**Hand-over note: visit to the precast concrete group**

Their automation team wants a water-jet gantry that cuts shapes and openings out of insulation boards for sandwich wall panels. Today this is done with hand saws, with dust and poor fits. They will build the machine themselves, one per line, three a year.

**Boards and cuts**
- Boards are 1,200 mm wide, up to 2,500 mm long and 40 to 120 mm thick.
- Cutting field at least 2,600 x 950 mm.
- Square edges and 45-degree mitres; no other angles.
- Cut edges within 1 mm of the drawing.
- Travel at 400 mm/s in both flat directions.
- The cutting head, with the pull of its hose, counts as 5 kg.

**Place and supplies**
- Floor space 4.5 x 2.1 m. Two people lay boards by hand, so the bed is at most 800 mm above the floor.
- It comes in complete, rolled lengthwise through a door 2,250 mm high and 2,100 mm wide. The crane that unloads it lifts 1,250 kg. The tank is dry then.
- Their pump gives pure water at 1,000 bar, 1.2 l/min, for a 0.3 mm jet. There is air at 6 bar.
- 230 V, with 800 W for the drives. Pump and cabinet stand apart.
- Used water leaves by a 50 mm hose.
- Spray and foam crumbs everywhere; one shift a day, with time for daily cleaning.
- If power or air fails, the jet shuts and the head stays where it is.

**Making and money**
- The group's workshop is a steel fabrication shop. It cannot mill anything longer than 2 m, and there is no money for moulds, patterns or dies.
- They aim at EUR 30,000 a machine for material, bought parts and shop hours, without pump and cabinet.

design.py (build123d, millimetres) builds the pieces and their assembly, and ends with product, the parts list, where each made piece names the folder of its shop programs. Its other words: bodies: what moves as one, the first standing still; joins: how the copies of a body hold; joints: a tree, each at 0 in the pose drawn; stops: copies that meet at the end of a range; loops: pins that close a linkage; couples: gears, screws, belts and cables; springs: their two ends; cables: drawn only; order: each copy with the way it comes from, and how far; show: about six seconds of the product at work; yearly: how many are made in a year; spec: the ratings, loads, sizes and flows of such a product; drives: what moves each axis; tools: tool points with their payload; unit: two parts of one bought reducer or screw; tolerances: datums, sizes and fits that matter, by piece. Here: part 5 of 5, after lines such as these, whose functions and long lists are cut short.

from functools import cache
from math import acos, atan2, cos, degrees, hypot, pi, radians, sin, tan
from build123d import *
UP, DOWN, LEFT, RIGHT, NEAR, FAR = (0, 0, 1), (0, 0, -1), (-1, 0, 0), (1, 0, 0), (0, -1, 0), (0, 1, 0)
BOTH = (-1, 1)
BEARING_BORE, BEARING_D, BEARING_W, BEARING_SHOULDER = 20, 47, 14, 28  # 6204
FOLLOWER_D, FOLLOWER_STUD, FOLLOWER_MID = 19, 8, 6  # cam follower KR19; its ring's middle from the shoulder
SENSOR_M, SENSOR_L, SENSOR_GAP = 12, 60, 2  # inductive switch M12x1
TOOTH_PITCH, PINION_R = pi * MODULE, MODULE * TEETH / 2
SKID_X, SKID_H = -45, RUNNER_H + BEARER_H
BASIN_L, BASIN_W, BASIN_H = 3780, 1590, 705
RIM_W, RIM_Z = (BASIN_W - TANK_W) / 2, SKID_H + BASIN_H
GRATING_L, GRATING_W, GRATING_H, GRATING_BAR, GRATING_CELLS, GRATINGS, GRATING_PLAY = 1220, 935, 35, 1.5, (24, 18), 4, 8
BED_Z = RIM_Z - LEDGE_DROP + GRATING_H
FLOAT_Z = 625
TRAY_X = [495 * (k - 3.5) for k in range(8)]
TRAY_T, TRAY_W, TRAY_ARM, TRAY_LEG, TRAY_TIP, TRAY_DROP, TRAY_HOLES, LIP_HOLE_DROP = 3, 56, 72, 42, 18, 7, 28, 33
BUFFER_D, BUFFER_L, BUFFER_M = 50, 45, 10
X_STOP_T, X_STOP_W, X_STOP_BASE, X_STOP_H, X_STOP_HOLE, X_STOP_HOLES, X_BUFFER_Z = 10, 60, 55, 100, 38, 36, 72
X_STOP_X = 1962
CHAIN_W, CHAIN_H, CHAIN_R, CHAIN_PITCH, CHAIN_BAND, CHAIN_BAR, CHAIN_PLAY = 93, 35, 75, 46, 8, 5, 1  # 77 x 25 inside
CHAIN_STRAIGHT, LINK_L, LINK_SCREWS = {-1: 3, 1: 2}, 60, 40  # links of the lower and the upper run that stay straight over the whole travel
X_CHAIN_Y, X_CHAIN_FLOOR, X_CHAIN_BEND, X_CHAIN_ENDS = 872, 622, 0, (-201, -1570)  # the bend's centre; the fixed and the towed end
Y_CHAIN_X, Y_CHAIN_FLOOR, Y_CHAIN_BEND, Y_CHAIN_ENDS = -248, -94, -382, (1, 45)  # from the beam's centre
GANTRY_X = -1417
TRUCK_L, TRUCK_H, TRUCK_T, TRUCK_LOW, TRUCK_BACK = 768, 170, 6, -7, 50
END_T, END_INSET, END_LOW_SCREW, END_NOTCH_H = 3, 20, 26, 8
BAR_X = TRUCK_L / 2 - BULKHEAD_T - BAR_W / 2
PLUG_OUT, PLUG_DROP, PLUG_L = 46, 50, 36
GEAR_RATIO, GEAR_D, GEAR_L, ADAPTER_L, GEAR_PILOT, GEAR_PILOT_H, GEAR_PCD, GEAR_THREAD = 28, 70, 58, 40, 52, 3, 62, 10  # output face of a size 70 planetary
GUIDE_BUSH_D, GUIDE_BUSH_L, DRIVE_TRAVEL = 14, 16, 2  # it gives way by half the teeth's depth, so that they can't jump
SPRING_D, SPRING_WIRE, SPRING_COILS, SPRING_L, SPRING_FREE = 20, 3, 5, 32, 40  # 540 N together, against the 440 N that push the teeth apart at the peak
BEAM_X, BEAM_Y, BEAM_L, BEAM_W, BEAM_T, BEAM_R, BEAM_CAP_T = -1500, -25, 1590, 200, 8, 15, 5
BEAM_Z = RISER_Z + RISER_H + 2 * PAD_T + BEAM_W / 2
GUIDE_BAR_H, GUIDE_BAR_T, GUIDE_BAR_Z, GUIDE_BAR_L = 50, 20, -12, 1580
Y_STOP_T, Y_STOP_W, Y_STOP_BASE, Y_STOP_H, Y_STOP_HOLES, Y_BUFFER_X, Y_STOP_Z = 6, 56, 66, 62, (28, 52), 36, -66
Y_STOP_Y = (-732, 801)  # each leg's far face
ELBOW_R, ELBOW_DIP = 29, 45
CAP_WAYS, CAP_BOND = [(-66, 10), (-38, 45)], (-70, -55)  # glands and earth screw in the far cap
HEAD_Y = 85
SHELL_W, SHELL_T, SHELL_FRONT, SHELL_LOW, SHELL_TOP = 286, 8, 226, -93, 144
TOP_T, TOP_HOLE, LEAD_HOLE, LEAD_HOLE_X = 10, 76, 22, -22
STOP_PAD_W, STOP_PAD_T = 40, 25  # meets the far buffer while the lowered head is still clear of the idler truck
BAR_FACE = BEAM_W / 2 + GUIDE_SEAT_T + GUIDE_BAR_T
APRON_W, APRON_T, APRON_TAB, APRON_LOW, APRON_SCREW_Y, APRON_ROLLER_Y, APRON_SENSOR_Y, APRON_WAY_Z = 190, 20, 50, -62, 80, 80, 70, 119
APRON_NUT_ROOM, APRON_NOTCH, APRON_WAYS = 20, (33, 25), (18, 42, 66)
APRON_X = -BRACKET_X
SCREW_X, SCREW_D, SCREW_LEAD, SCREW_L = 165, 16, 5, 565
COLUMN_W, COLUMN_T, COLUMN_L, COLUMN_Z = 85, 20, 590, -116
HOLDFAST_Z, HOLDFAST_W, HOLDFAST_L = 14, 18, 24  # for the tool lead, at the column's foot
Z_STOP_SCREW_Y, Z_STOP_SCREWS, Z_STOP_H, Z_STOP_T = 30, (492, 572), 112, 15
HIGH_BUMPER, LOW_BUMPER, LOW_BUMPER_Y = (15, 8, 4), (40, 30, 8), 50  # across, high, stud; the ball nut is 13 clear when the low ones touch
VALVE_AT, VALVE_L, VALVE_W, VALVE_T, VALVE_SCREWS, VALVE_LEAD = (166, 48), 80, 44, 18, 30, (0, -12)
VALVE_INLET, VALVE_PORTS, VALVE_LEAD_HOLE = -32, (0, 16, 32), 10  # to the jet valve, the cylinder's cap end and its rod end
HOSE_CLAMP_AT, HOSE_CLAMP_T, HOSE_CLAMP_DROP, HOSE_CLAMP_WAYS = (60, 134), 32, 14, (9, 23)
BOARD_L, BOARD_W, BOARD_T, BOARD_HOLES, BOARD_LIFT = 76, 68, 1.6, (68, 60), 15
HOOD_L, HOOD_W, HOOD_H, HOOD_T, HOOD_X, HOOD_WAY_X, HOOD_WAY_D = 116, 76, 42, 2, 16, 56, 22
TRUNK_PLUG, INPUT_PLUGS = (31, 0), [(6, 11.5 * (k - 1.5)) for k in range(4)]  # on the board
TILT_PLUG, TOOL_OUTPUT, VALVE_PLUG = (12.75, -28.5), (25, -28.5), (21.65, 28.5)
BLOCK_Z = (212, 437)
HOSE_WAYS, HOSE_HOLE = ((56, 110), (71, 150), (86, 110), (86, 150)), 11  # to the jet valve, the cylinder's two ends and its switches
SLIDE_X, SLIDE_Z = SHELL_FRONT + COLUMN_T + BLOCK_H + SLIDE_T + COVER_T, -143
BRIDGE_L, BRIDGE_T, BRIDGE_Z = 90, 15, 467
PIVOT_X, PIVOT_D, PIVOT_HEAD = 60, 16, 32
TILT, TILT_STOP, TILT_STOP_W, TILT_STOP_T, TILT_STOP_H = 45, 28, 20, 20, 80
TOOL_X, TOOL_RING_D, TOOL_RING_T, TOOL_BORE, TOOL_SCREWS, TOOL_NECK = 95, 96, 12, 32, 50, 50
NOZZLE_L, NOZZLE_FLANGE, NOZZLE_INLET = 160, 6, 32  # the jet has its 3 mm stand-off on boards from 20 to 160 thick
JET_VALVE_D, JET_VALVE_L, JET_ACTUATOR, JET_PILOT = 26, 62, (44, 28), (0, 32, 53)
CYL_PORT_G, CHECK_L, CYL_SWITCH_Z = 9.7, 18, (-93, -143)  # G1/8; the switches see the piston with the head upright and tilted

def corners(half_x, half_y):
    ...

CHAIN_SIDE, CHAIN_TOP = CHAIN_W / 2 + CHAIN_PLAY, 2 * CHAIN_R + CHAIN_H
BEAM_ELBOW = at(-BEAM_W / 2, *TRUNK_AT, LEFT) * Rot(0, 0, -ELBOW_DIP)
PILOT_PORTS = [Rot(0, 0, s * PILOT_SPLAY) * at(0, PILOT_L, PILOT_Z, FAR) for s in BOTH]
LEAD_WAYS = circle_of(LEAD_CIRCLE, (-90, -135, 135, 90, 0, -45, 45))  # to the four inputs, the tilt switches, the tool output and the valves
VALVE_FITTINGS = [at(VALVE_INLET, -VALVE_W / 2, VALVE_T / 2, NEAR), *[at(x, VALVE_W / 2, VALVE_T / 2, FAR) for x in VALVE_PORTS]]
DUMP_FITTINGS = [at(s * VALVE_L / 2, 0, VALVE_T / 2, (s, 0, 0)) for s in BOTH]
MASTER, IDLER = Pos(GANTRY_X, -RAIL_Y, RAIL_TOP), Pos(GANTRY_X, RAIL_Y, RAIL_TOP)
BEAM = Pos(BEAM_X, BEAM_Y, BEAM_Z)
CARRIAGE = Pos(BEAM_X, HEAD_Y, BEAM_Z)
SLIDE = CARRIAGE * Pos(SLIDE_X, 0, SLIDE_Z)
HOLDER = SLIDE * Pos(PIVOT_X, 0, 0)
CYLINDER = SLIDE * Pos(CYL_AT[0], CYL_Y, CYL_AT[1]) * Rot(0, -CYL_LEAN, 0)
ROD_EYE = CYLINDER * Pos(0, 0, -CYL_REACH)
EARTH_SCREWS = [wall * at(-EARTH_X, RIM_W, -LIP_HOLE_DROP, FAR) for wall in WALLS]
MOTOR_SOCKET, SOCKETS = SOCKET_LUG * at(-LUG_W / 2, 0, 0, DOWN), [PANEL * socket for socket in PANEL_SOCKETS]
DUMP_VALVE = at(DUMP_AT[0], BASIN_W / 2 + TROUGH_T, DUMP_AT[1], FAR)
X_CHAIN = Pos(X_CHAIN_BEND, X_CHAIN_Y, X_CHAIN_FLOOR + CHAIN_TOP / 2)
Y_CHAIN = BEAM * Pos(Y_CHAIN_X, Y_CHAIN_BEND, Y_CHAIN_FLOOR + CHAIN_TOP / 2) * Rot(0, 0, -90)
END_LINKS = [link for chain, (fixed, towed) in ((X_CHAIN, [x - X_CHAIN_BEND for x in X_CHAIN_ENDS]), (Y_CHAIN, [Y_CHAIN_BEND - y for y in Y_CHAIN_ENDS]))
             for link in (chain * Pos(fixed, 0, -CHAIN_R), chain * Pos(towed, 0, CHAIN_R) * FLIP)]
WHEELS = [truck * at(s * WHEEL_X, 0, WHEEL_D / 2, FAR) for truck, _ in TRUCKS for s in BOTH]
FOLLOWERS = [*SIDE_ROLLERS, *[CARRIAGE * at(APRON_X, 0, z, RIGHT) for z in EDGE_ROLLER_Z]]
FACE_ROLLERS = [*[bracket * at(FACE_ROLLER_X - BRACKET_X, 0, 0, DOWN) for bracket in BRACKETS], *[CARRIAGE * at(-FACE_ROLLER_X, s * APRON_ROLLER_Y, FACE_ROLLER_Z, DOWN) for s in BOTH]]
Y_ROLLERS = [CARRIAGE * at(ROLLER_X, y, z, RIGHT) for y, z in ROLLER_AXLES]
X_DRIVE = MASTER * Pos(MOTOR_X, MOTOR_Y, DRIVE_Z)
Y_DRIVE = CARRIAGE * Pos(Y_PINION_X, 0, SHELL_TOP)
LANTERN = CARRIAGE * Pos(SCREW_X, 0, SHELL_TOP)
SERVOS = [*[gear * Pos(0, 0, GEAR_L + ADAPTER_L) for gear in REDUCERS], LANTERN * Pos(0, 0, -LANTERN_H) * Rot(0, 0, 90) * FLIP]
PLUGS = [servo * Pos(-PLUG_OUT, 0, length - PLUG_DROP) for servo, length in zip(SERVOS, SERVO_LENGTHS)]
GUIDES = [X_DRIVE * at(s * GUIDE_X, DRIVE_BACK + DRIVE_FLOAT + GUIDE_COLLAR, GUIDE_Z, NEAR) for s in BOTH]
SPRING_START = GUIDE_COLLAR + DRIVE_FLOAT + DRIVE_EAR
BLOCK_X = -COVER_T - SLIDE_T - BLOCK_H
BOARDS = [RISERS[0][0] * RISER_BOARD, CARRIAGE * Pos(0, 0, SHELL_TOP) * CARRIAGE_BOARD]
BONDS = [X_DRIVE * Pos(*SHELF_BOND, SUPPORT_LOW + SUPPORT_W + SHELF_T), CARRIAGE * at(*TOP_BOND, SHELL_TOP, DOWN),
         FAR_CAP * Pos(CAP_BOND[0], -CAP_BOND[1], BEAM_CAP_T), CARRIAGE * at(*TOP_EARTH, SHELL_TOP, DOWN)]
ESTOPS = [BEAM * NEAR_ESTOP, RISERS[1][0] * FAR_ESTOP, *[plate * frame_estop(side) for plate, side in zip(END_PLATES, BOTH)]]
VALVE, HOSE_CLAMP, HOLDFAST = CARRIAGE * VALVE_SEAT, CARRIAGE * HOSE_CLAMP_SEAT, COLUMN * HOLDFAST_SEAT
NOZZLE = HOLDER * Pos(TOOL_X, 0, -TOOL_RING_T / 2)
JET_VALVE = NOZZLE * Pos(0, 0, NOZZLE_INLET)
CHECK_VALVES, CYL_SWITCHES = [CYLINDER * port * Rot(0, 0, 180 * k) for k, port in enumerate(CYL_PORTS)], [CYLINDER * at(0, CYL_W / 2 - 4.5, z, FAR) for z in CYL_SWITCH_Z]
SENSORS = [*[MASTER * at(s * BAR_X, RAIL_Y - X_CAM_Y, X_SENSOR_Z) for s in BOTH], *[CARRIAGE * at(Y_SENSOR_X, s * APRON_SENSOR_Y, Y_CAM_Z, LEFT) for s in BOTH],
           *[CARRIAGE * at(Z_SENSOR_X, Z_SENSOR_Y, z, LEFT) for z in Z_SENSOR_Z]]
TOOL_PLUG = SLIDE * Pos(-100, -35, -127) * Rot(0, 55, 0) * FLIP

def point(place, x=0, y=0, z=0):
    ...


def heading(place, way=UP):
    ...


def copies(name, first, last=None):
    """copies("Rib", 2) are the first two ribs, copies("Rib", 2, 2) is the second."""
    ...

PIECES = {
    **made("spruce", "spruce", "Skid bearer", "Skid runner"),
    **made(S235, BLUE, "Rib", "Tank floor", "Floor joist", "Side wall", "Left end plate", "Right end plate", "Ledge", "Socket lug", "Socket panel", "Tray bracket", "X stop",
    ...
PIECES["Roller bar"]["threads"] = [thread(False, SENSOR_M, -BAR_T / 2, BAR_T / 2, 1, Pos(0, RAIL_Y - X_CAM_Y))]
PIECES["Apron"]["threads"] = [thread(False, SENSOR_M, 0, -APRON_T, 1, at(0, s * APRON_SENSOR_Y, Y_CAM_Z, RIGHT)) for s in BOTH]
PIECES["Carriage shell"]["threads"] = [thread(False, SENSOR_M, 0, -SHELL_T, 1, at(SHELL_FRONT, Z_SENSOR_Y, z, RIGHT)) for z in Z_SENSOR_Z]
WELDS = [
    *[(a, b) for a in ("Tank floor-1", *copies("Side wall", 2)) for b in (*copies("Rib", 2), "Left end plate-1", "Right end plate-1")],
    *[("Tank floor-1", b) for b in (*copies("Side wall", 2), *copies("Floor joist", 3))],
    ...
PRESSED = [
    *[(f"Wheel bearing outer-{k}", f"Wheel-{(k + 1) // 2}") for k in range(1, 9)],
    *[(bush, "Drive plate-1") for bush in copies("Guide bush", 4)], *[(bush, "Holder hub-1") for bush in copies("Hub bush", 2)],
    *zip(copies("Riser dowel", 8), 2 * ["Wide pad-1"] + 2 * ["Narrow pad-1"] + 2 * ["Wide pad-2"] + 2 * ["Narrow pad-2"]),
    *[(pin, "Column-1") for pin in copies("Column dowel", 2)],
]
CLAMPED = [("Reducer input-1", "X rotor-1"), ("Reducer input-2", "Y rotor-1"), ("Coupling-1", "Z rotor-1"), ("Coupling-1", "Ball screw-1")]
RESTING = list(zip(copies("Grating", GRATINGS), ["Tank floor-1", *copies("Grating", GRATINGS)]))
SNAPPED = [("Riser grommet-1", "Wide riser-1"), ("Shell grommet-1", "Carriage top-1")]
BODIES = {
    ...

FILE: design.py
    "holder": ["Holder hub-1", "Holder lever-1", "Tool ring-1", *copies("Hub bush", 2), "Rod spacer-1", "Rod end ball-1", "Eye bolt-1", "Eye nut-1", "Nozzle head-1", *copies("Nozzle screw", 4),
               "Jet valve-1", "Wave washer-1"],
    "cylinder": ["Cylinder barrel-1", "Cylinder rear cap-1", "Cylinder front cap-1", *copies("Check valve", 2), *copies("Cylinder switch", 2)],
    "x chain": ["X chain-1"],
    "y chain": ["Y chain-1"],
    "piston": ["Piston rod-1", "Rod lock nut-1", "Rod end-1"],
    **{f"wheel {k}": [f"Wheel-{k}", *copies("Wheel bearing outer", 2 * k - 1, 2 * k), f"Wheel circlip-{k}"] for k in range(1, 5)},
    **{f"follower {k}": [f"Follower ring-{k}"] for k in range(1, 7)},
    **{f"face roller {k}": [f"Face roller ring-{k}"] for k in range(1, 5)},
    **{f"y roller {k}": [f"Y roller outer-{k}"] for k in range(1, 5)},
}

X_REACH = X_STOP_X - X_STOP_T - BUFFER_L - TRUCK_L / 2 - END_T
X_RANGE = [-X_REACH - GANTRY_X, X_REACH - GANTRY_X]
Y_RANGE = [BEAM_Y + Y_STOP_Y[0] + BUFFER_L + SHELL_W / 2 - HEAD_Y, BEAM_Y + Y_STOP_Y[1] - Y_STOP_T - BUFFER_L - STOP_PAD_T - SHELL_W / 2 - HEAD_Y]
Z_RANGE = [SHELL_TOP + TOP_T + LOW_BUMPER[1] - SLIDE_Z - BRIDGE_Z, COLUMN_Z + COLUMN_L - Z_STOP_H - SLIDE_Z - BRIDGE_Z - BRIDGE_T - HIGH_BUMPER[1]]


def joint(name, kind, base, moves, place, way=UP, **more):
    return {"name": name, "type": kind, "on": base, "moves": moves, "at": point(place), "axis": heading(place, way), **more}


def rolling(body, axis, ring, track):
    return {"follows": body, "drive": axis, "between": [ring, track], "friction": True}


def step(names, way=None, travel=None, **more):
    return {"put": [names] if isinstance(names, str) else names, **({"from": way, "travel": travel} if way else {}), **more}


def group(name, *steps):
    return {"group": name, "steps": list(steps)}


def pair(first, second, k):
    return [f"{first}-{k}", f"{second}-{k}"]


def follower(k, way):
    return step(pair("Follower stud", "Follower ring", k), way, 40)


def face_roller(k):
    return step(pair("Face roller stud", "Face roller ring", k), DOWN, 40)


def under_lip(names, side, drop=60):
    """Nuts that come up behind the rim's lip."""
    return step(names, path=[[0, -side * 15, 0], [0, 0, -drop], [0, side * 200, 0]])


def link_steps(k):
    """Fixed links stand on their floors, towed ones hang by them."""
    inside, outside = (UP, DOWN) if k % 2 else (DOWN, UP)
    return [step(f"End link-{k}", inside, 40), step(copies("Link screw", 2 * k - 1, 2 * k), inside, 50), step(copies("Link nut", 2 * k - 1, 2 * k), outside, 20)]


def reducer_steps(k, axis):
    return [step([f"Reducer {part}-{k}" for part in ("housing", "adapter", "input", "output")], UP, 80), step(copies("Reducer screw", 4 * k - 3, 4 * k), DOWN, 50),
            step(f"Pinion-{k}", DOWN, 50), step(f"End washer-{k}", DOWN, 20), step(f"Pinion screw-{k}", DOWN, 25),
            step(f"{axis} guard-1", DOWN, 50), step(copies("Guard screw", 2 * k - 1, 2 * k), DOWN, 50)]


def servo_group(k, axis):
    return group(f"{axis} servo", step([f"{axis} stator-1", f"{axis} rotor-1"]), step(f"Motor plug-{k}", UP if axis == "Z" else DOWN, 20))


def wheel_steps(k, axle_name):
    inward = 26 if k % 2 else -26
    return [group(f"wheel {k}", step(f"Wheel-{k}"), *[step(pair("Wheel bearing inner", "Wheel bearing outer", n), FAR, 50) for n in (2 * k - 1, 2 * k)], step(f"Wheel circlip-{k}", FAR, 20)),
            step(f"@wheel {k}", path=[[inward, 0, 0], [0, 0, -170]]), step(axle_name, NEAR, 200), step(f"Axle spacer-{k}", FAR, 50), step(f"Blind cap-{k}", NEAR, 30),
            step(f"Clamp cap-{k}", FAR, 30), step(copies("Cap screw", 3 * k - 2, 3 * k), NEAR, 30), step(copies("Cap screw", 3 * k + 10, 3 * k + 12), FAR, 30), step(f"Axle bolt-{k}", FAR, 40)]


def board_steps(k, way):
    return [step(copies("Board spacer", 4 * k - 3, 4 * k), way, 50), step(f"Sensor board-{k}", way, 50), step(copies("Board screw", 4 * k - 3, 4 * k), way, 50),
            step(f"Hood gasket-{k}", way, 50), step(f"Hood-{k}", way, 50), step(copies("Hood screw", 4 * k - 3, 4 * k), way, 50)]


ORDER = [
    group("basin", step("Tank floor-1"), step(copies("Floor joist", 3), DOWN, 60), step(copies("Rib", 2), DOWN, 560), step(copies("Side wall", 2), UP, 560),
          step(copies("Stop gusset", 3, 4), LEFT, 70), step(copies("Stop gusset", 7, 8), RIGHT, 70), step("Left end plate-1", LEFT, 100), step("Right end plate-1", RIGHT, 100),
          step(copies("Stop gusset", 2) + copies("Drain socket", 2), LEFT, 70), step(copies("Stop gusset", 5, 6), RIGHT, 70),
          step(copies("Ledge", 2), UP, 120), step("Socket lug-1", path=[[-20, 0, 0], [0, 0, -200]])),
    step(copies("Skid bearer", 8)), step(copies("Skid runner", 4), UP, 100), step(copies("Skid nail", 16), UP, 140),
    step("@basin", UP, 200), *[step(name, path=[[0, -100, 0], [0, 0, 550]]) for name in copies("Grating", GRATINGS)],
    step(["Drain valve-1", "Drain lever-1"], LEFT, 40), step("Overflow-1", LEFT, 110), step("Float switch-1", LEFT, 90),
    *[step(copies(name, k, k + 1), path=[[0, 0, 70], [-100, 0, 0], [0, s * 600, 0]]) for name in ("Coach washer", "Coach screw") for k, s in zip(range(1, 9, 2), 2 * BOTH)],
    step(["Master rail-1", "Idler rail-1"], UP, 60), step(copies("Rail bolt", 16), UP, 70),
    step(copies("Rail nut", 8), path=[[0, 0, -70], [0, -200, 0]]), step(copies("Rail nut", 9, 16), path=[[0, 0, -70], [0, 200, 0]]),
    step("X rack-1", NEAR, 150), step(copies("Rack screw", 15), NEAR, 120),
    step(copies("Switch cam", 2), UP, 60), step(copies("X cam screw", 4), UP, 60),
    *[step(copies("X cam nut", k, k + 1), path=[[0, 0, -70], [-s * 80, 0, 0], [0, -150, 0]]) for k, s in zip((1, 3), BOTH)],
    step(copies("Tray bracket", 8), NEAR, 40), step(copies("Tray screw", 16), NEAR, 100), under_lip(copies("Tray nut", 16), -1), step("Earth screw-1", NEAR, 40), step("Earth screw-2", FAR, 40),
    *[step(f"Earth nut-{k}", path=[[0, -s * 30, 0], [s * 60, 0, 0], [0, 0, -60], [0, s * 150, 0]]) for k, s in enumerate(BOTH, 1)],
    step("Socket panel-1", FAR, 40), step(copies("Panel screw", 2), FAR, 90), under_lip(copies("Panel nut", 2), 1, 240), step("Motor socket-1", DOWN, 50),
    step([*copies("Motor socket", 2, 3), *copies("Signal socket", 5), "Air coupling-1", "Water coupling-1"], LEFT, 50),
    group("chain tray", step("Chain tray-1"), step("X chain guide-1", UP, 40), step("Dump valve-1", FAR, 30), step(copies("Dump valve screw", 2), FAR, 40),
          step(copies("Dump valve nut", 2), NEAR, 20), *link_steps(1)),
    step("@chain tray", FAR, 40), step(copies("Chain tray screw", 8), FAR, 40), under_lip(copies("Chain tray nut", 8), 1, 240), step("X chain-1", UP, 250),
    *[step(pair("Stop switch", "Stop button", k), FAR, 70) for k in (3, 4)],

    group("master truck", step("Master housing-1"), step("Drive shelf-1", DOWN, 60), step(copies("Roller bar", 2), DOWN, 40), step("Master bulkhead-1", LEFT, 30),
          step("Master bulkhead-2", RIGHT, 30), step("Wide pad-1", UP, 30),
          *[follower(k, DOWN) for k in range(1, 5)],
          *[step(copies(name, k, k + 1), path=[[0, 0, 20], [-s * 50, 0, 0], [0, 0, -80]]) for name in ("Follower washer", "Follower nut") for k, s in zip((1, 3), BOTH)],
          step(copies("Limit switch", 2), DOWN, 80), *[step(f"Switch nut-{k}", path=[[0, 0, 40], [-s * 50, 0, 0], [0, 0, -100]]) for k, s in zip((1, 2), BOTH)],
          *wheel_steps(1, "Master axle-1"), *wheel_steps(2, "Master axle-2"),
          group("drive plate", step("Drive plate-1"), step(["Guide bush-1", "Guide bush-3"], FAR, 30), step(["Guide bush-2", "Guide bush-4"], NEAR, 60), *reducer_steps(1, "X")),
          group("x drive", step("Drive support-1"), step(copies("Guide shaft", 2), NEAR, 50), step(copies("Support nut", 2), FAR, 30), step("@drive plate", NEAR, 120),
                step(copies("Mesh spring", 2), NEAR, 70), step(copies("Spring seat", 2), NEAR, 70), step(copies("Guide nut", 2), NEAR, 30), step(copies("Guide lock nut", 2), NEAR, 20)),
          step("@x drive", DOWN, 140), *[step(names, path=[[0, 0, 35], [0, 120, 0]]) for names in (copies("Support washer", 2), copies("Support screw", 2), "Bonding screw-1")],
          servo_group(1, "X"), step("@X servo", UP, 120), step(copies("Motor screw", 4), UP, 215), step("Hatch cover-1", FAR, 20), step(copies("Hatch screw", 4), FAR, 30)),
    group("idler truck", step("Idler housing-1"), step("Idler back plate-1", FAR, 30), step(copies("Tie bar", 2), DOWN, 40), step("Idler bulkhead-1", LEFT, 30), step("Idler bulkhead-2", RIGHT, 30), step("Narrow pad-1", UP, 30),
          step("Tow arm-1", FAR, 30), *wheel_steps(3, "Idler axle-1"), *wheel_steps(4, "Idler axle-2"), *link_steps(2)),
    step("@master truck", UP, 100), step("@idler truck", UP, 100),
    step(["Rear hook-1", "Wiper-1", "Wiper-3"], LEFT, 15), step(["Hook-1", "Wiper-2", "Wiper-4"], RIGHT, 30), step(copies("Hook screw", 2), LEFT, 30), step(copies("Hook screw", 3, 4), RIGHT, 30),
    step(["Master end cover-1", "Idler end cover-1"], LEFT, 30), step(["Master end cover-2", "Idler end cover-2"], RIGHT, 30),
    step(copies("End screw", 3) + copies("End screw", 7, 9), LEFT, 30), step(copies("End screw", 4, 6) + copies("End screw", 10, 12), RIGHT, 30),
    step(copies("X stop", 4), UP, 60), step(copies("X stop bolt", 8), UP, 110), step(copies("X stop nut", 8), DOWN, 30),
    step(copies("Buffer", 2), RIGHT, 40), step(copies("Buffer", 3, 4), LEFT, 40), step(copies("Buffer nut", 2), LEFT, 30), step(copies("Buffer nut", 3, 4), RIGHT, 30),

    *[group(f"{size} riser", step(f"{size} riser-1"), step(f"{size} flange-1", DOWN, 30), step(f"{size} flange-2", UP, 30)) for size in ("Wide", "Narrow")],
    step(copies("Riser dowel", 4), UP, 30), step(["@Wide riser", "@Narrow riser"], UP, 40), step(copies("Riser washer", 8), UP, 20), step(copies("Riser bolt", 8), UP, 35),
    step(pair("Stop switch", "Stop button", 2), FAR, 70),
    group("beam", step("Beam-1"), step("Near beam cap-1", NEAR, 30), step("Far beam cap-1", FAR, 30), step("Rack backing-1", UP, 30), step(["Wide pad-2", "Narrow pad-2"], DOWN, 30),
          step("Guide seat-1", RIGHT, 20), step("Guide seat-2", LEFT, 20), step(copies("Riser dowel", 5, 8), DOWN, 30), step("Guide bar-1", RIGHT, 40), step("Guide bar-2", LEFT, 40), step(copies("Guide bar screw", 6), RIGHT, 50),
          step(copies("Guide bar screw", 7, 12), LEFT, 50), step("Y rack-1", UP, 40), step(copies("Y rack screw", 6), LEFT, 110),
          step(copies("Switch cam", 3, 4), LEFT, 40), step(copies("Y cam screw", 4), LEFT, 40), step([*copies("Gland", 2), "Bonding screw-3"], FAR, 30), step(copies("Blind grommet", 2), DOWN, 20),
          step("Elbow gland-1", LEFT, 30), step(pair("Stop switch", "Stop button", 1), LEFT, 70),
          group("trough", step("Cable trough-1"), step("Y chain guide-1", UP, 40), *link_steps(3)), step("@trough", LEFT, 40), step(copies("Trough screw", 6), LEFT, 30),
          step(copies("Y stop", 2), RIGHT, 40), step(copies("Y stop screw", 4), RIGHT, 70), step("Buffer-5", FAR, 40), step("Buffer-6", NEAR, 40), step("Buffer nut-5", NEAR, 70), step("Buffer nut-6", FAR, 30)),
    step("@beam", UP, 60), step(copies("Riser washer", 9, 16), DOWN, 20),
    *[step(copies("Riser bolt", first, 16)[::2], path=[[0, 0, -35], [0, s * 150, 0]]) for first, s in zip((9, 10), BOTH)], step("Riser grommet-1", LEFT, 50), *board_steps(1, LEFT),

    group("carriage", step("Carriage shell-1"), step(copies("Roller bracket", 2), LEFT, 110), step("Carriage top-1", UP, 30), step("Stop pad-1", FAR, 30),
          face_roller(1), face_roller(2), step(copies("Face roller nut", 2), UP, 20), step(["Bonding screw-2", "Bonding screw-4"], DOWN, 260),
          *[s for k in range(1, 5) for s in (group(f"y roller {k}", step(f"Roller axle-{k}"), step(pair("Y roller inner", "Y roller outer", k), LEFT, 30),
                                                   step(f"Keeper washer-{k}", LEFT, 10), step(f"Keeper screw-{k}", LEFT, 30)), step(f"@y roller {k}", LEFT, 220))],
          step(copies("Roller washer", 4), RIGHT, 20), step(copies("Roller bolt", 4), RIGHT, 40),
          step("Top grommet-1", UP, 20), step("Y drive plate-1", DOWN, 60), step(copies("Y plate screw", 4), UP, 40), *reducer_steps(2, "Y"),
          servo_group(2, "Y"), step("@Y servo", UP, 60), step(copies("Motor screw", 5, 8), UP, 190),
          group("lantern", step("Lantern-1"), step(["Screw bearing inner-1", "Screw bearing outer-1"], UP, 30)), step("@lantern", DOWN, 260), step(copies("Lantern washer", 4), UP, 20),
          step(copies("Lantern screw", 4), UP, 40), step(copies("Low bumper", 2), UP, 30), step(copies("Limit switch", 5, 6), RIGHT, 80), step(copies("Switch nut", 5, 6), RIGHT, 60), step("Shell grommet-1", UP, 20), *board_steps(2, UP),
          step("Tilt valve-1", FAR, 30), step(copies("Valve screw", 2), FAR, 40), step("Hose clamp-1", FAR, 30), step("Hose clamp screw-1", FAR, 50)),
    step("@carriage", RIGHT, 320),
    group("apron", step("Apron-1"), face_roller(3), face_roller(4), step(copies("Face roller nut", 3, 4), path=[[0, 0, 12], [-40, 0, 0]]),
          follower(5, RIGHT), follower(6, RIGHT), step(copies("Follower washer", 5, 6), LEFT, 20),
          step(copies("Follower nut", 5, 6), LEFT, 20), step(copies("Gland", 3, 5), LEFT, 30), step(copies("Limit switch", 3, 4), LEFT, 70), step(copies("Switch nut", 3, 4), LEFT, 50),
          step("Tow bracket-1", LEFT, 30), step(copies("Tow bracket screw", 2), LEFT, 30), *link_steps(4)),
    step("@apron", LEFT, 220), step(copies("Apron screw", 2), UP, 40), step("Y chain-1", UP, 250),

    step("Column-1", RIGHT, 40), step(copies("Column dowel", 2), RIGHT, 40), step(copies("Column screw", 4), RIGHT, 40), step("Holdfast-1", NEAR, 20),
    step(copies("Z rail", 2), RIGHT, 40), step(copies("Z rail screw", 16), RIGHT, 40), step(["Z block-1", "Z block-3"], UP, 450), step(["Z block-2", "Z block-4"], UP, 230),
    step("Slide plate-1", RIGHT, 30), step(copies("Block screw", 16), RIGHT, 30),
    group("z cover", step("Z cover-1"), step("Nut bridge-1", UP, 60), step("Tilt stop-1", RIGHT, 30), step(copies("Cheek", 2) + copies("Clevis lug", 2), RIGHT, 50), step("High bumper-1", UP, 50),
          step(copies("Tilt screw nut", 2), RIGHT, 30), step(copies("Tilt screw", 2), RIGHT, 40)),
    step("@z cover", UP, 680), step(copies("Cover bolt", 4), RIGHT, 30), step("Tongue bolt-1", LEFT, 50), step("Z stop-1", UP, 130), step(copies("Z stop screw", 4), RIGHT, 40),
    step(["Ball screw-1", "Ball nut-1"], UP, 400), step(copies("Ball nut screw", 6), UP, 380), step("Screw lock nut-1", DOWN, 240), step("Coupling-1", DOWN, 230),
    servo_group(3, "Z"), step("@Z servo", DOWN, 210), step(copies("Motor screw", 9, 12), DOWN, 190), step("Blind grommet-3", FAR, 20),
    group("holder", step("Holder hub-1"), step("Holder lever-1", FAR, 50), step("Tool ring-1", RIGHT, 60), step("Hub bush-1", NEAR, 30), step("Hub bush-2", FAR, 30), step("Wave washer-1", FAR, 10)),
    step("@holder", RIGHT, 100), step("Tilt pin-1", NEAR, 110), step("Tilt pin clip-1", LEFT, 20),
    group("cylinder", step(["Cylinder rear cap-1", "Cylinder barrel-1", "Cylinder front cap-1", "Piston rod-1", *copies("Cylinder switch", 2)]), step(copies("Check valve", 2), FAR, 20),
          step("Rod lock nut-1", heading(CYLINDER, DOWN), 30),
          step(["Rod end-1", "Rod end ball-1"], heading(CYLINDER, DOWN), 30)),
    step("@cylinder", RIGHT, 100), step("Cylinder pin-1", NEAR, 60), step("Cylinder pin clip-1", LEFT, 15),
    step("Rod spacer-1", RIGHT, 50), step("Eye bolt-1", NEAR, 70), step("Eye nut-1", FAR, 30), step("Nozzle head-1", DOWN, 60), step(copies("Nozzle screw", 4), DOWN, 30),
    step("Jet valve-1", UP, 30), step(copies("Hose grommet", 4), RIGHT, 20), step("Tool plug-1", DOWN, 40),
]

# ---- Cables and hoses; their clips and ties aren't drawn
MOTOR_CABLE, SIGNAL_CABLE, THIN_LEAD, AIR_HOSE, WATER_HOSE = (8, "black rubber"), (6, "black rubber"), (3, "black rubber"), (6, "light grey plastic"), (10, "dark grey rubber")
EARTH_WIRE, EARTH_STRAP, CHAIN_STRAND, PILOT_TUBE = (6, "green plastic"), (3, "green plastic"), (CHAIN_BAND, "black plastic"), (4, "light grey plastic")
TIGHTEST_BEND, WIDE = 3.1, "wide"  # in diameters; as wide as the legs allow
LANES = {"z motor": 33, "y motor": 24, "trunk": 16, "riser trunk": 9, "stops": 2, "earth": -5, "air": -13, "water": -30}  # from the chains' middle, between dividers
LANE_Z, CHAIN_RUN_Z = SHELL_TOP - 11, Y_CHAIN_FLOOR + CHAIN_TOP - CHAIN_H / 2  # over the rack; the Y chain's upper run
STRAND_Y, STRAND_LOW = -885, 170  # the X motor's cable hangs clear of the tray brackets and low enough for the whole travel
BOARD_TOP, UNDER_HOOD = BOARD_LIFT + BOARD_T, HOOD_H - HOOD_T - 5


def laid(body, place, *corners, radius=None):
    return [(body, Vector(point(place, *c)), radius) for c in corners]


def hung(body, place, *corners):
    return laid(body, place, *corners, radius=WIDE)


def line(kind, *runs, radius=None):
    """A cable along the corners of its runs: laid corners are bent to their radius, or else tight, hung ones as wide as their legs allow."""
    (d, finish), knots = kind, sum(runs, [])
    legs = [b[1] - a[1] for a, b in zip(knots, knots[1:])]
    ways = [leg.normalized() for leg in legs]
    radii = [own if own not in (None, WIDE) else radius or TIGHTEST_BEND * d for _, _, own in knots[1:]]
    tight = [0, *[r * tan(radians(a.get_angle(b)) / 2) for r, a, b in zip(radii, ways, ways[1:])], 0]
    through = [(knots[0][0], knots[0][1], ways[0])]
    for k, (body, corner, own) in enumerate(knots[1:-1], 1):
        room = [legs[i].length / 2 if knots[n][2] == WIDE else legs[i].length - tight[n] for i, n in ((k - 1, k - 1), (k, k + 1))]
        reach = min(room) if own == WIDE else tight[k]
        through += [(body, corner - ways[k - 1] * reach, ways[k - 1]), (body, corner + ways[k] * reach, ways[k])]
    through.append((knots[-1][0], knots[-1][1], ways[-1]))
    through = [through[0]] + [b for a, b in zip(through, through[1:]) if (b[1] - a[1]).length > 0.3]
    return {"d": d, "finish": finish, "through": [[body, [round(v, 2) for v in p], [round(v, 3) for v in way]] for body, p, way in through]}


def from_panel(k, out=70):
    return laid("frame", SOCKETS[k], (0, 0, -24), (0, 0, -24 - out))


def round_bend(body, chain, lane):
    return laid(body, chain, (CHAIN_R, lane, -CHAIN_R), (CHAIN_R, lane, CHAIN_R), radius=CHAIN_R)


def behind_riser(lane, z):
    return laid("gantry", Pos(BEAM_X + Y_CHAIN_X, X_CHAIN_Y), (lane, lane, z))


def x_chain_run(name):
    """Through the X chain, to the corner where the line turns up behind the far riser."""
    lane = LANES[name]
    return laid("frame", END_LINKS[0], (-LINK_L - 60, lane, 0)) + round_bend("x chain", X_CHAIN, lane) + behind_riser(lane, X_CHAIN.position.Z + CHAIN_R)


def y_chain_run(name, *corners):
    """Through the Y chain, and on in its lane to corners (y, z) of the carriage."""
    lane = LANES[name]
    return round_bend("y chain", Y_CHAIN, lane) + laid("carriage", CARRIAGE, *[(Y_CHAIN_X + lane, y, z) for y, z in corners])


def to_carriage(name, *corners):
    return x_chain_run(name) + behind_riser(LANES[name], Y_CHAIN.position.Z - CHAIN_R) + y_chain_run(name, *corners)


def through_apron(name, k):
    y = APRON_WAYS[k]
    return to_carriage(name, (y - 18, CHAIN_RUN_Z), (y, APRON_WAY_Z)) + laid("carriage", CARRIAGE, (APRON_X + 17, y, APRON_WAY_Z))


def to_cap(name, x, z):
    """Up to the far cap's level and across, to come at it squarely."""
    return x_chain_run(name) + behind_riser(LANES[name], BEAM_Z + z) + laid("gantry", BEAM, (x, X_CHAIN_Y + LANES[name] - BEAM_Y, z))


def trunk_end(body, board):
    return laid(body, board, (HOOD_WAY_X, 0, -31), (HOOD_WAY_X, 0, BOARD_TOP + 3), (TRUNK_PLUG[0] + 6, 0, BOARD_TOP + 3))


def lead_end(body, board, k):
    (x, y), socket = LEAD_WAYS[k], [*INPUT_PLUGS, TILT_PLUG, TOOL_OUTPUT, VALVE_PLUG][k]
    z = UNDER_HOOD + x - 3.5  # the outer leads lie on top
    return laid(body, board, (HOOD_WAY_X + x, y, -22), (HOOD_WAY_X + x, y, z), (*socket, z), (*socket, BOARD_TOP))


def from_board(k):
    return lead_end("carriage", BOARDS[1], k)[::-1]


def from_switch(k):
    return laid("gantry" if k < 2 else "carriage", SENSORS[k], (0, 0, SENSOR_L), (0, 0, SENSOR_L + 14))


def to_plug(k, body):
    return laid(body, PLUGS[k], (0, 0, -PLUG_L - 40), (0, 0, -PLUG_L))


def through_cover(k):
    y, z = HOSE_WAYS[k]
    return laid("slide", SLIDE, (-40, y, 46), (-40, y, z), (24, y, z))


def from_valve(k):
    return laid("carriage", VALVE * VALVE_FITTINGS[k + 1], (0, 0, 10), (0, 0, 150))


def to_port(k):
    return laid("cylinder", CHECK_VALVES[k], (0, 0, CHECK_L + 20), (0, 0, CHECK_L))


def from_pilot_port(k, port):
    return laid("cylinder", CHECK_VALVES[k] * port, (0, 0, 0), (0, 0, 8))


def chain_strands(chain, body, *ends):
    """A chain's straight runs, which lengthen and shorten as it rolls, are drawn by the edges of their side bands"""
    edges = corners((CHAIN_W - CHAIN_BAND) / 2, (CHAIN_H - CHAIN_BAND) / 2)
    return [line(CHAIN_STRAND, laid(carrier, chain, ((chain.inverse() * link).position.X, y, s * CHAIN_R + z)), laid(body, chain, (-CHAIN_STRAIGHT[s] * CHAIN_PITCH, y, s * CHAIN_R + z)))
            for s, (carrier, link) in zip(BOTH, ends) for y, z in edges]


RIM_RUN = [(x + dx, -BASIN_W / 2 - 9, RIM_Z - TRAY_DROP + dz) for x in TRAY_X[:2:-1] for dx, dz in ((60, 4.5), (-60, 4.5), (-250, -4))]

AIR_LANE_Y, WATER_LANE_Y = [SHELL_W / 2 + way for way in HOSE_CLAMP_WAYS]  # from here the hoses loop to the head

# The cabinet stands apart, and its leads end at the sockets on the basin.
#   230 V, 10 A: a breaker and a type B RCD, two contactors, three servo drives. 24 V, 5 A, fused at 0.5 A for each output: brakes, switches and valves.
#   Air: 6 bar, through the dump valve to the valves on the carriage, and on to the jet valve and, through check valves, to both ends of the cylinder.
#   Two crossed pilot tubes join each check valve's inlet to the other's pilot port, so that air fed to one end lets the other end out
#   Water: 1000 bar, 1.2 l/min, to the jet valve on the head. The line is one DN3 hose, good for R60, in a burst sleeve that is tied off at both ends. It is laid
#   at R75 or more, outside the beam, in open trays and in a lane of its own under the chains' opening bars; its swaged ends aren't drawn
#   X motor, 400 W, 2.8 A (8.4 peak), its encoder and its 24 V, 0.3 A brake: X drive and its brake output, hybrid cable 4 x 0.75 + 2 x 0.34 + 2 x 0.14, from the socket on the right leg.
#   Y motor, 200 W, 1.6 A (4.8 peak), its encoder and its 24 V, 0.3 A brake: Y drive and its brake output, hybrid cable, from the panel.
#   Z motor, 200 W, 1.6 A (4.8 peak), its encoder and its 24 V, 0.3 A brake: Z drive and its brake output, hybrid cable, from the panel.
#   X limit switches: inputs 3 and 4 of the riser's board; 12 x 0.14 signal cable to the controller.
#   Y and Z limit switches and the cylinder's switches: inputs 1 to 6 of the carriage's board; two tilt coils, jet coil and tool plug: its four outputs; 12 x 0.14 signal cable.
#   Four stop buttons, two on the gantry and two on the basin's far legs, and one on the cabinet's console, in series on two channels: the safety relay. It stops the pump
#   and opens the dump valve at once: the jet valve shuts, and the check valves hold the head where it is. It lets the drives ramp down, then drops the contactors and the brakes.
#   Float switch: a controller input, by its own lead. There is no fan.
#   Earth: a fixed 10 mm2 wire from the cabinet to the stud on the far lip, and on through the chains to the beam and the carriage. Each motor has its cable's core too,
#   and the X and the Z motor a strap. Ring lugs and toothed washers aren't drawn
CABLES = [
    line(MOTOR_CABLE, laid("frame", MOTOR_SOCKET, (0, 0, -24)),
         hung("frame", Pos(), (1855, -735, 390), (1812, -745, 540), (1812, -745, 760), (1760, -822, 785), *RIM_RUN, (-665, -818, 839)),
         hung("frame", Pos(0, STRAND_Y), (-725, 0, 839), (-833, 0, 720), (-970, 0, 576), (-1047, 0, 411), (-960, 0, STRAND_LOW)),
         hung("gantry", Pos(0, STRAND_Y), (-1085, 0, STRAND_LOW), (-1210, 0, 555), (-1406, 0, 768), (-1517, 0, 913), (-1535, 0, 1180)),
         laid("gantry", BEAM * BEAM_ELBOW, (-62, 0, ELBOW_R), (0, 0, ELBOW_R), (0, 0, -80)), laid("gantry", BEAM, (10, -722, -40), (10, -722, -321)),
         laid("x drive", PLUGS[0], (0, 0, -PLUG_L - 124), (0, 0, -PLUG_L))),
    line(MOTOR_CABLE, from_panel(7), through_apron("y motor", 1), laid("carriage", CARRIAGE, (-75, 24, 130), (LEAD_HOLE_X, 0, 130), (LEAD_HOLE_X, 0, 190)), to_plug(1, "carriage")),
    line(MOTOR_CABLE, from_panel(6), through_apron("z motor", 0), laid("carriage", CARRIAGE, (-60, -56, LANE_Z), (SCREW_X, -56, LANE_Z), (SCREW_X, -56, 65)), to_plug(2, "carriage")),
    line(SIGNAL_CABLE, from_panel(8), through_apron("trunk", 2), laid("carriage", CARRIAGE, (-60, 66, LANE_Z), (20, 66, LANE_Z), (58, 84, 123)), trunk_end("carriage", BOARDS[1])),
    line(SIGNAL_CABLE, from_panel(4), to_cap("riser trunk", *CAP_WAYS[0]), laid("gantry", BEAM, (CAP_WAYS[0][0], -560, CAP_WAYS[0][1]), (-8, -690, -20), (-8, -690, -150)),
         trunk_end("gantry", BOARDS[0])),
    line(SIGNAL_CABLE, from_panel(3), to_cap("stops", *CAP_WAYS[1]), laid("gantry", BEAM, (CAP_WAYS[1][0], 730, CAP_WAYS[1][1]), (-16, 715, -70)),
         laid("gantry", ESTOPS[1], (-4.5, 0, -74), (-4.5, 0, -42))),
    line(SIGNAL_CABLE, laid("gantry", ESTOPS[1], (4.5, 0, -42), (4.5, 0, -74)), laid("gantry", BEAM, (14, 715, -82), (45, 600, -82), (45, -600, -82)),
         laid("gantry", ESTOPS[0], (0, 0, -130), (0, 0, -42))),
    line(SIGNAL_CABLE, from_panel(2, 28), laid("frame", Pos(), (-648, 725, 719)), laid("frame", ESTOPS[2], (0, 4.5, -70), (0, 4.5, -42))),
    line(SIGNAL_CABLE, laid("frame", ESTOPS[2], (0, -4.5, -42), (0, -4.5, -70)), laid("frame", Pos(), (-760, 725, 580), (-700, 799, 580), (660, 799, 580), (720, 725, 580)),
         laid("frame", ESTOPS[3], (0, 0, -70), (0, 0, -42))),
    line(THIN_LEAD, laid("frame", SOCKETS[2], (0, -4.5, -24), (0, -4.5, -70)), laid("frame", DUMP_VALVE, (0, -VALVE_W / 2 - 20, VALVE_T / 2), (0, -VALVE_W / 2, VALVE_T / 2))),
    line(THIN_LEAD, laid("frame", Pos(-BASIN_L / 2, 0, SKID_H + FLOAT_Z), (-22, 0, 0), (-44, 0, 0), (-8, 90, 0), (-8, BASIN_W / 2 + 7, 0), (1240, BASIN_W / 2 + 7, 0)), from_panel(5, 50)[::-1]),
    line(EARTH_WIRE, laid("frame", EARTH_SCREWS[1], (0, 0, -20), (0, 0, -43)), laid("frame", Pos(), (-665, 752, RIM_Z - LIP_HOLE_DROP), (-665, 752, 628), (-665, X_CHAIN_Y + LANES["earth"], 628)),
         to_cap("earth", CAP_BOND[0], CAP_BOND[1] + 3), laid("gantry", BONDS[2], (0, -3, 3))),
    line(EARTH_WIRE, laid("gantry", BONDS[2], (0, 3, 3), (0, 3, 30)), laid("gantry", BEAM, (Y_CHAIN_X + LANES["earth"], 830, CAP_BOND[1] - 3)),
         laid("gantry", END_LINKS[2], (-780, LANES["earth"], 0)), y_chain_run("earth", (60, CHAIN_RUN_Z), (116, 110)), laid("carriage", CARRIAGE, (-110, 116, 110)),
         laid("carriage", BONDS[3], (0, 0, 30), (0, 0, 3))),
    line(EARTH_STRAP, laid("frame", MOTOR_SOCKET, (5.8, 0, -24), (5.8, 0, -100)), laid("frame", EARTH_SCREWS[0], (0, 0, -40), (0, 0, -20))),
    line(EARTH_STRAP, laid("x drive", SERVOS[0], (27.5, 27.5, 10), (40, 40, 10)), laid("gantry", BONDS[0], (14, -12, 60), (0, 0, 22), (0, 0, 3))),
    line(EARTH_STRAP, laid("carriage", CARRIAGE, (SCREW_X + 27.5, 27.5, 59), (SCREW_X + 38, 42, 59)), laid("carriage", BONDS[1], (0, 0, 40), (0, 0, 3))),
    line(WATER_HOSE, from_panel(0), to_carriage("water", (45, CHAIN_RUN_Z), (200, HOSE_CLAMP_AT[1])), laid("carriage", CARRIAGE, (0, WATER_LANE_Y, HOSE_CLAMP_AT[1])),
         hung("carriage", CARRIAGE, (230, WATER_LANE_Y, HOSE_CLAMP_AT[1]), (460, 190, 190), (SLIDE_X + PIVOT_X + TOOL_X, 0, 160)), laid("holder", JET_VALVE, (0, 0, JET_VALVE_L)), radius=CHAIN_R),
    line(AIR_HOSE, from_panel(1, 40), laid("frame", DUMP_VALVE * DUMP_FITTINGS[0], (0, 0, 40), (0, 0, 10))),
    line(AIR_HOSE, laid("frame", DUMP_VALVE * DUMP_FITTINGS[1], (0, 0, 10), (0, 0, 40)), to_carriage("air", (80, CHAIN_RUN_Z), (AIR_LANE_Y, HOSE_CLAMP_AT[1])),
         laid("carriage", CARRIAGE, (VALVE_AT[0] + VALVE_INLET, AIR_LANE_Y, HOSE_CLAMP_AT[1])), laid("carriage", VALVE * VALVE_FITTINGS[0], (0, 0, 10))),
    line(AIR_HOSE, from_valve(0), through_cover(0)[:-1], hung("slide", SLIDE, (50, *HOSE_WAYS[0]), (115, 62, 175)), hung("holder", JET_VALVE, (*JET_PILOT[:2], JET_PILOT[2] + 85)),
         laid("holder", JET_VALVE, JET_PILOT)),
    line(AIR_HOSE, from_valve(1), through_cover(1), laid("slide", SLIDE, (28, 80, 230)), to_port(0)),
    line(AIR_HOSE, from_valve(2), through_cover(2), to_port(1)),
    *[line(PILOT_TUBE, from_pilot_port(k, PILOT_PORTS[0]), from_pilot_port(1 - k, PILOT_PORTS[1])[::-1]) for k in range(2)],
    line(THIN_LEAD, from_switch(0), laid("gantry", MASTER, (-BAR_X, -85, 135), (-130, -85, 135), (-104, -32, 135), (-104, -28, 205)), lead_end("gantry", BOARDS[0], 3)),
    line(THIN_LEAD, from_switch(1), laid("gantry", MASTER, (BAR_X - 10, -122, 135), (-10, -122, 135), (-88, -10, 135), (-90, -10, 232)), lead_end("gantry", BOARDS[0], 2)),
    line(THIN_LEAD, from_switch(2), laid("carriage", CARRIAGE, (-192, -50, 78), (-192, 108, 78), (-110, 108, 124), (-60, 108, LANE_Z)), lead_end("carriage", BOARDS[1], 3)),
    line(THIN_LEAD, from_switch(3), laid("carriage", CARRIAGE, (-186, 102, 66), (-110, 102, 124), (-60, 102, LANE_Z)), lead_end("carriage", BOARDS[1], 2)),
    line(THIN_LEAD, from_switch(4), laid("carriage", CARRIAGE, (196, -58, -20), (210, -30, -20), (210, 66, -20), (210, 66, 118), (100, 66, 128)), lead_end("carriage", BOARDS[1], 1)),
    line(THIN_LEAD, from_switch(5), laid("carriage", CARRIAGE, (196, -60, 110), (204, -40, 110), (204, 74, 110), (110, 74, 130)), lead_end("carriage", BOARDS[1], 0)),
    line(THIN_LEAD, from_board(6), laid("carriage", CARRIAGE, (130, 116, 130)), laid("carriage", VALVE, (*VALVE_LEAD, -27), (*VALVE_LEAD, 0))),
    line(THIN_LEAD, from_board(4), laid("carriage", CARRIAGE, (140, 92, 126), (150, 76, 60), (150, 50, -150)),
         laid("slide", SLIDE, (-50, 48, 38), (-50, *HOSE_WAYS[3]), (24, *HOSE_WAYS[3]), (60, 70, 185)), laid("cylinder", CYL_SWITCHES[1], (0, 0, 24), (0, 0, 4.5))),
    line(THIN_LEAD, laid("cylinder", CYL_SWITCHES[1], (0, -9, 4.5), (0, -9, 16)), laid("cylinder", CYL_SWITCHES[0], (0, 9, 16), (0, 9, 4.5))),
    line(THIN_LEAD, from_board(5), laid("carriage", CARRIAGE, (132, 82, 126), (134, 60, 60), (128, 50, -30), (128, -60, -30), (152, -100, -36), (152, -126, -40)),
         hung("carriage", CARRIAGE, (136, -124, -98), (180, -100, -124)), hung("carriage", HOLDFAST, (-36, 0, 2 + HOLDFAST_W / 2)), laid("carriage", HOLDFAST, (26, 0, 2 + HOLDFAST_W / 2)),
         hung("carriage", CARRIAGE, (267, -50, -168)), hung("carriage", TOOL_PLUG, (0, 0, -PLUG_L - 40)), laid("carriage", TOOL_PLUG, (0, 0, -PLUG_L))),
    *chain_strands(X_CHAIN, "x chain", ("frame", END_LINKS[0]), ("gantry", END_LINKS[1])),
    *chain_strands(Y_CHAIN, "y chain", ("gantry", END_LINKS[2]), ("carriage", END_LINKS[3])),
]

WORK_T, STAND_OFF = 50, 3
CUT_Z = BED_Z + WORK_T + STAND_OFF - point(NOZZLE, 0, 0, -NOZZLE_L)[2]

product = {
    "name": "Insulation board cutting gantry",
    "yearly": 3,
    "pieces": PIECES,
    "bodies": BODIES,
    "joins": [[*ends, kind] for kind, pairs in (("weld", WELDS), ("press", PRESSED), ("clamp", CLAMPED), ("rests", RESTING), ("snap", SNAPPED)) for ends in pairs],
    "joints": [
        joint("x", "slide", "frame", "gantry", MASTER, RIGHT, range=X_RANGE),
        joint("y", "slide", "gantry", "carriage", CARRIAGE * Pos(BAR_FACE, 0, GUIDE_BAR_Z), FAR, range=Y_RANGE),
        joint("z", "slide", "carriage", "slide", SLIDE * Pos(BLOCK_X, 0, sum(BLOCK_Z) / 2), range=Z_RANGE),
        joint("tilt", "hinge", "slide", "holder", HOLDER, FAR, range=[0, TILT]),
        joint("cylinder swing", "hinge", "slide", "cylinder", CYLINDER, FAR),
        joint("stroke", "slide", "cylinder", "piston", CYLINDER, DOWN),
        joint("mesh", "slide", "gantry", "x drive", X_DRIVE, NEAR, range=[0, DRIVE_TRAVEL]),
        joint("x chain", "slide", "frame", "x chain", X_CHAIN * Pos(-CHAIN_PITCH, 0, -CHAIN_R), RIGHT, lifts_off=True),
        joint("y chain", "slide", "gantry", "y chain", Y_CHAIN * Pos(-CHAIN_PITCH, 0, -CHAIN_R), LEFT, lifts_off=True),
        joint("x pinion", "hinge", "x drive", "x pinion", X_DRIVE), joint("x rotor", "hinge", "x drive", "x rotor", SERVOS[0]),
        joint("y pinion", "hinge", "carriage", "y pinion", Y_DRIVE), joint("y rotor", "hinge", "carriage", "y rotor", SERVOS[1]),
        joint("z screw", "hinge", "carriage", "z screw", LANTERN),
        *[joint(f"wheel {k}", "hinge", "gantry", f"wheel {k}", place) for k, place in enumerate(WHEELS, 1)],
        *[joint(f"follower {k}", "hinge", "gantry" if k < 5 else "carriage", f"follower {k}", place * Pos(0, 0, FOLLOWER_MID)) for k, place in enumerate(FOLLOWERS, 1)],
        *[joint(f"face roller {k}", "hinge", "carriage", f"face roller {k}", place * Pos(0, 0, FOLLOWER_MID)) for k, place in enumerate(FACE_ROLLERS, 1)],
        *[joint(f"y roller {k}", "hinge", "carriage", f"y roller {k}", place * Pos(0, 0, BEARING_W / 2)) for k, place in enumerate(Y_ROLLERS, 1)],
    ],
    "loops": [{"between": ["piston", "holder"], "at": point(ROD_EYE), "axis": FAR}],
    "stops": [{"joint": name, "at": end, "between": between} for name, end, between in (
        ("x", X_RANGE[0], ["Master end cover-1", "Buffer-1"]), ("x", X_RANGE[1], ["Master end cover-2", "Buffer-3"]),
        ("y", Y_RANGE[0], ["Carriage shell-1", "Buffer-5"]), ("y", Y_RANGE[1], ["Stop pad-1", "Buffer-6"]),
        ("z", Z_RANGE[0], ["Nut bridge-1", "Low bumper-1"]), ("z", Z_RANGE[1], ["High bumper-1", "Z stop-1"]),
        ("tilt", 0, ["Holder lever-1", "Tilt screw-1"]), ("tilt", TILT, ["Holder lever-1", "Tilt screw-2"]),
        ("mesh", 0, ["Pinion-1", "X rack-1"]), ("mesh", DRIVE_TRAVEL, ["Guide bush-2", "Spring seat-1"]))],
    "couples": [
        {"follows": "x pinion", "drive": "x", "ratio": degrees(1 / PINION_R), "between": ["Pinion-1", "X rack-1"]},
        {"follows": "y pinion", "drive": "y", "ratio": degrees(1 / PINION_R), "between": ["Pinion-2", "Y rack-1"]},
        *[{"follows": f"{axis} rotor", "drive": f"{axis} pinion", "ratio": GEAR_RATIO, "between": [f"Reducer input-{k}", f"Reducer output-{k}"], "unit": True} for k, axis in enumerate("xy", 1)],
        {"follows": "z screw", "drive": "z", "ratio": -360 / SCREW_LEAD, "between": ["Ball screw-1", "Ball nut-1"], "unit": True},
        *[{"follows": f"{axis} chain", "drive": axis, "ratio": 0.5, "cable": True} for axis in "xy"],
        *[rolling(f"wheel {k}", "x", f"Wheel-{k}", "Master rail-1" if k < 3 else "Idler rail-1") for k in range(1, 5)],
        *[rolling(f"follower {k}", "x", f"Follower ring-{k}", "Master rail-1") for k in range(1, 5)],
        *[rolling(f"follower {k}", "y", f"Follower ring-{k}", "Guide bar-2") for k in (5, 6)],
        *[rolling(f"face roller {k}", "y", f"Face roller ring-{k}", "Guide bar-1" if k < 3 else "Guide bar-2") for k in range(1, 5)],
        *[rolling(f"y roller {k}", "y", f"Y roller outer-{k}", "Guide bar-1") for k in range(1, 5)],
    ],
    "springs": [{"copy": f"Mesh spring-{k}", "from": ["x drive", point(guide, 0, 0, SPRING_START)], "to": ["gantry", point(guide, 0, 0, SPRING_START + SPRING_L)]} for k, guide in enumerate(GUIDES, 1)],
    # Racks: motor torque x 28 x 0.94 / 36 mm; the X drive limits its peak to the reducer's 44 N m, which is 1300 N on its shaft, and the Y drive to 36 N m.
    # Screw: 0.64 N m x 2 pi x 0.9 / 5 mm. Tilt: 6 bar on the piston, on a lever of 50 mm.
    "drives": [
        {"joint": "x", "by": ["X stator-1", "X rotor-1"], "rated": 920, "peak": 1220, "speed": 400, "brake": True},
        {"joint": "y", "by": ["Y stator-1", "Y rotor-1"], "rated": 460, "peak": 990, "speed": 400, "brake": True},
        {"joint": "z", "by": ["Z stator-1", "Z rotor-1"], "rated": 720, "peak": 2160, "speed": 125, "brake": True},
        {"joint": "tilt", "by": ["Cylinder barrel-1", "Piston rod-1"], "rated": 20, "peak": 20, "speed": 90},
    ],
    "tools": [{"on": "Nozzle head-1", "at": point(NOZZLE, 0, 0, -NOZZLE_L), "payload_kg": 5}],
    "tolerances": {"together": [["Column", "Carriage shell"]]},
    "cables": CABLES,
    "order": ORDER,
    "show": [{"move": {"x": 700, "y": -520}, "seconds": 1.2}, {"move": {"z": CUT_Z}, "seconds": 0.6}, {"move": {"x": 2600}, "seconds": 1.8, "steady": True},
             {"move": {"y": 400}, "seconds": 1, "steady": True}, {"move": {"x": 1200}, "seconds": 1.3, "steady": True}, {"move": {"tilt": TILT, "z": -85}, "seconds": 0.5},
             {"move": {"y": -520}, "seconds": 1, "steady": True}, {"move": {"tilt": 0, "z": 0}, "seconds": 0.5}, {"move": {"x": 0, "y": 0}, "seconds": 1.2}],
    "spec": {"grams": 1040000, "size": [None, None, 2015], "volts": 230, "watts": 800,
             "flows": [{"of": "water", "bar": 1000, "in": point(JET_VALVE, 0, 0, JET_VALVE_L - 2), "out": point(NOZZLE, 0, 0, 2 - NOZZLE_L), "bore": 0.3}]},
}
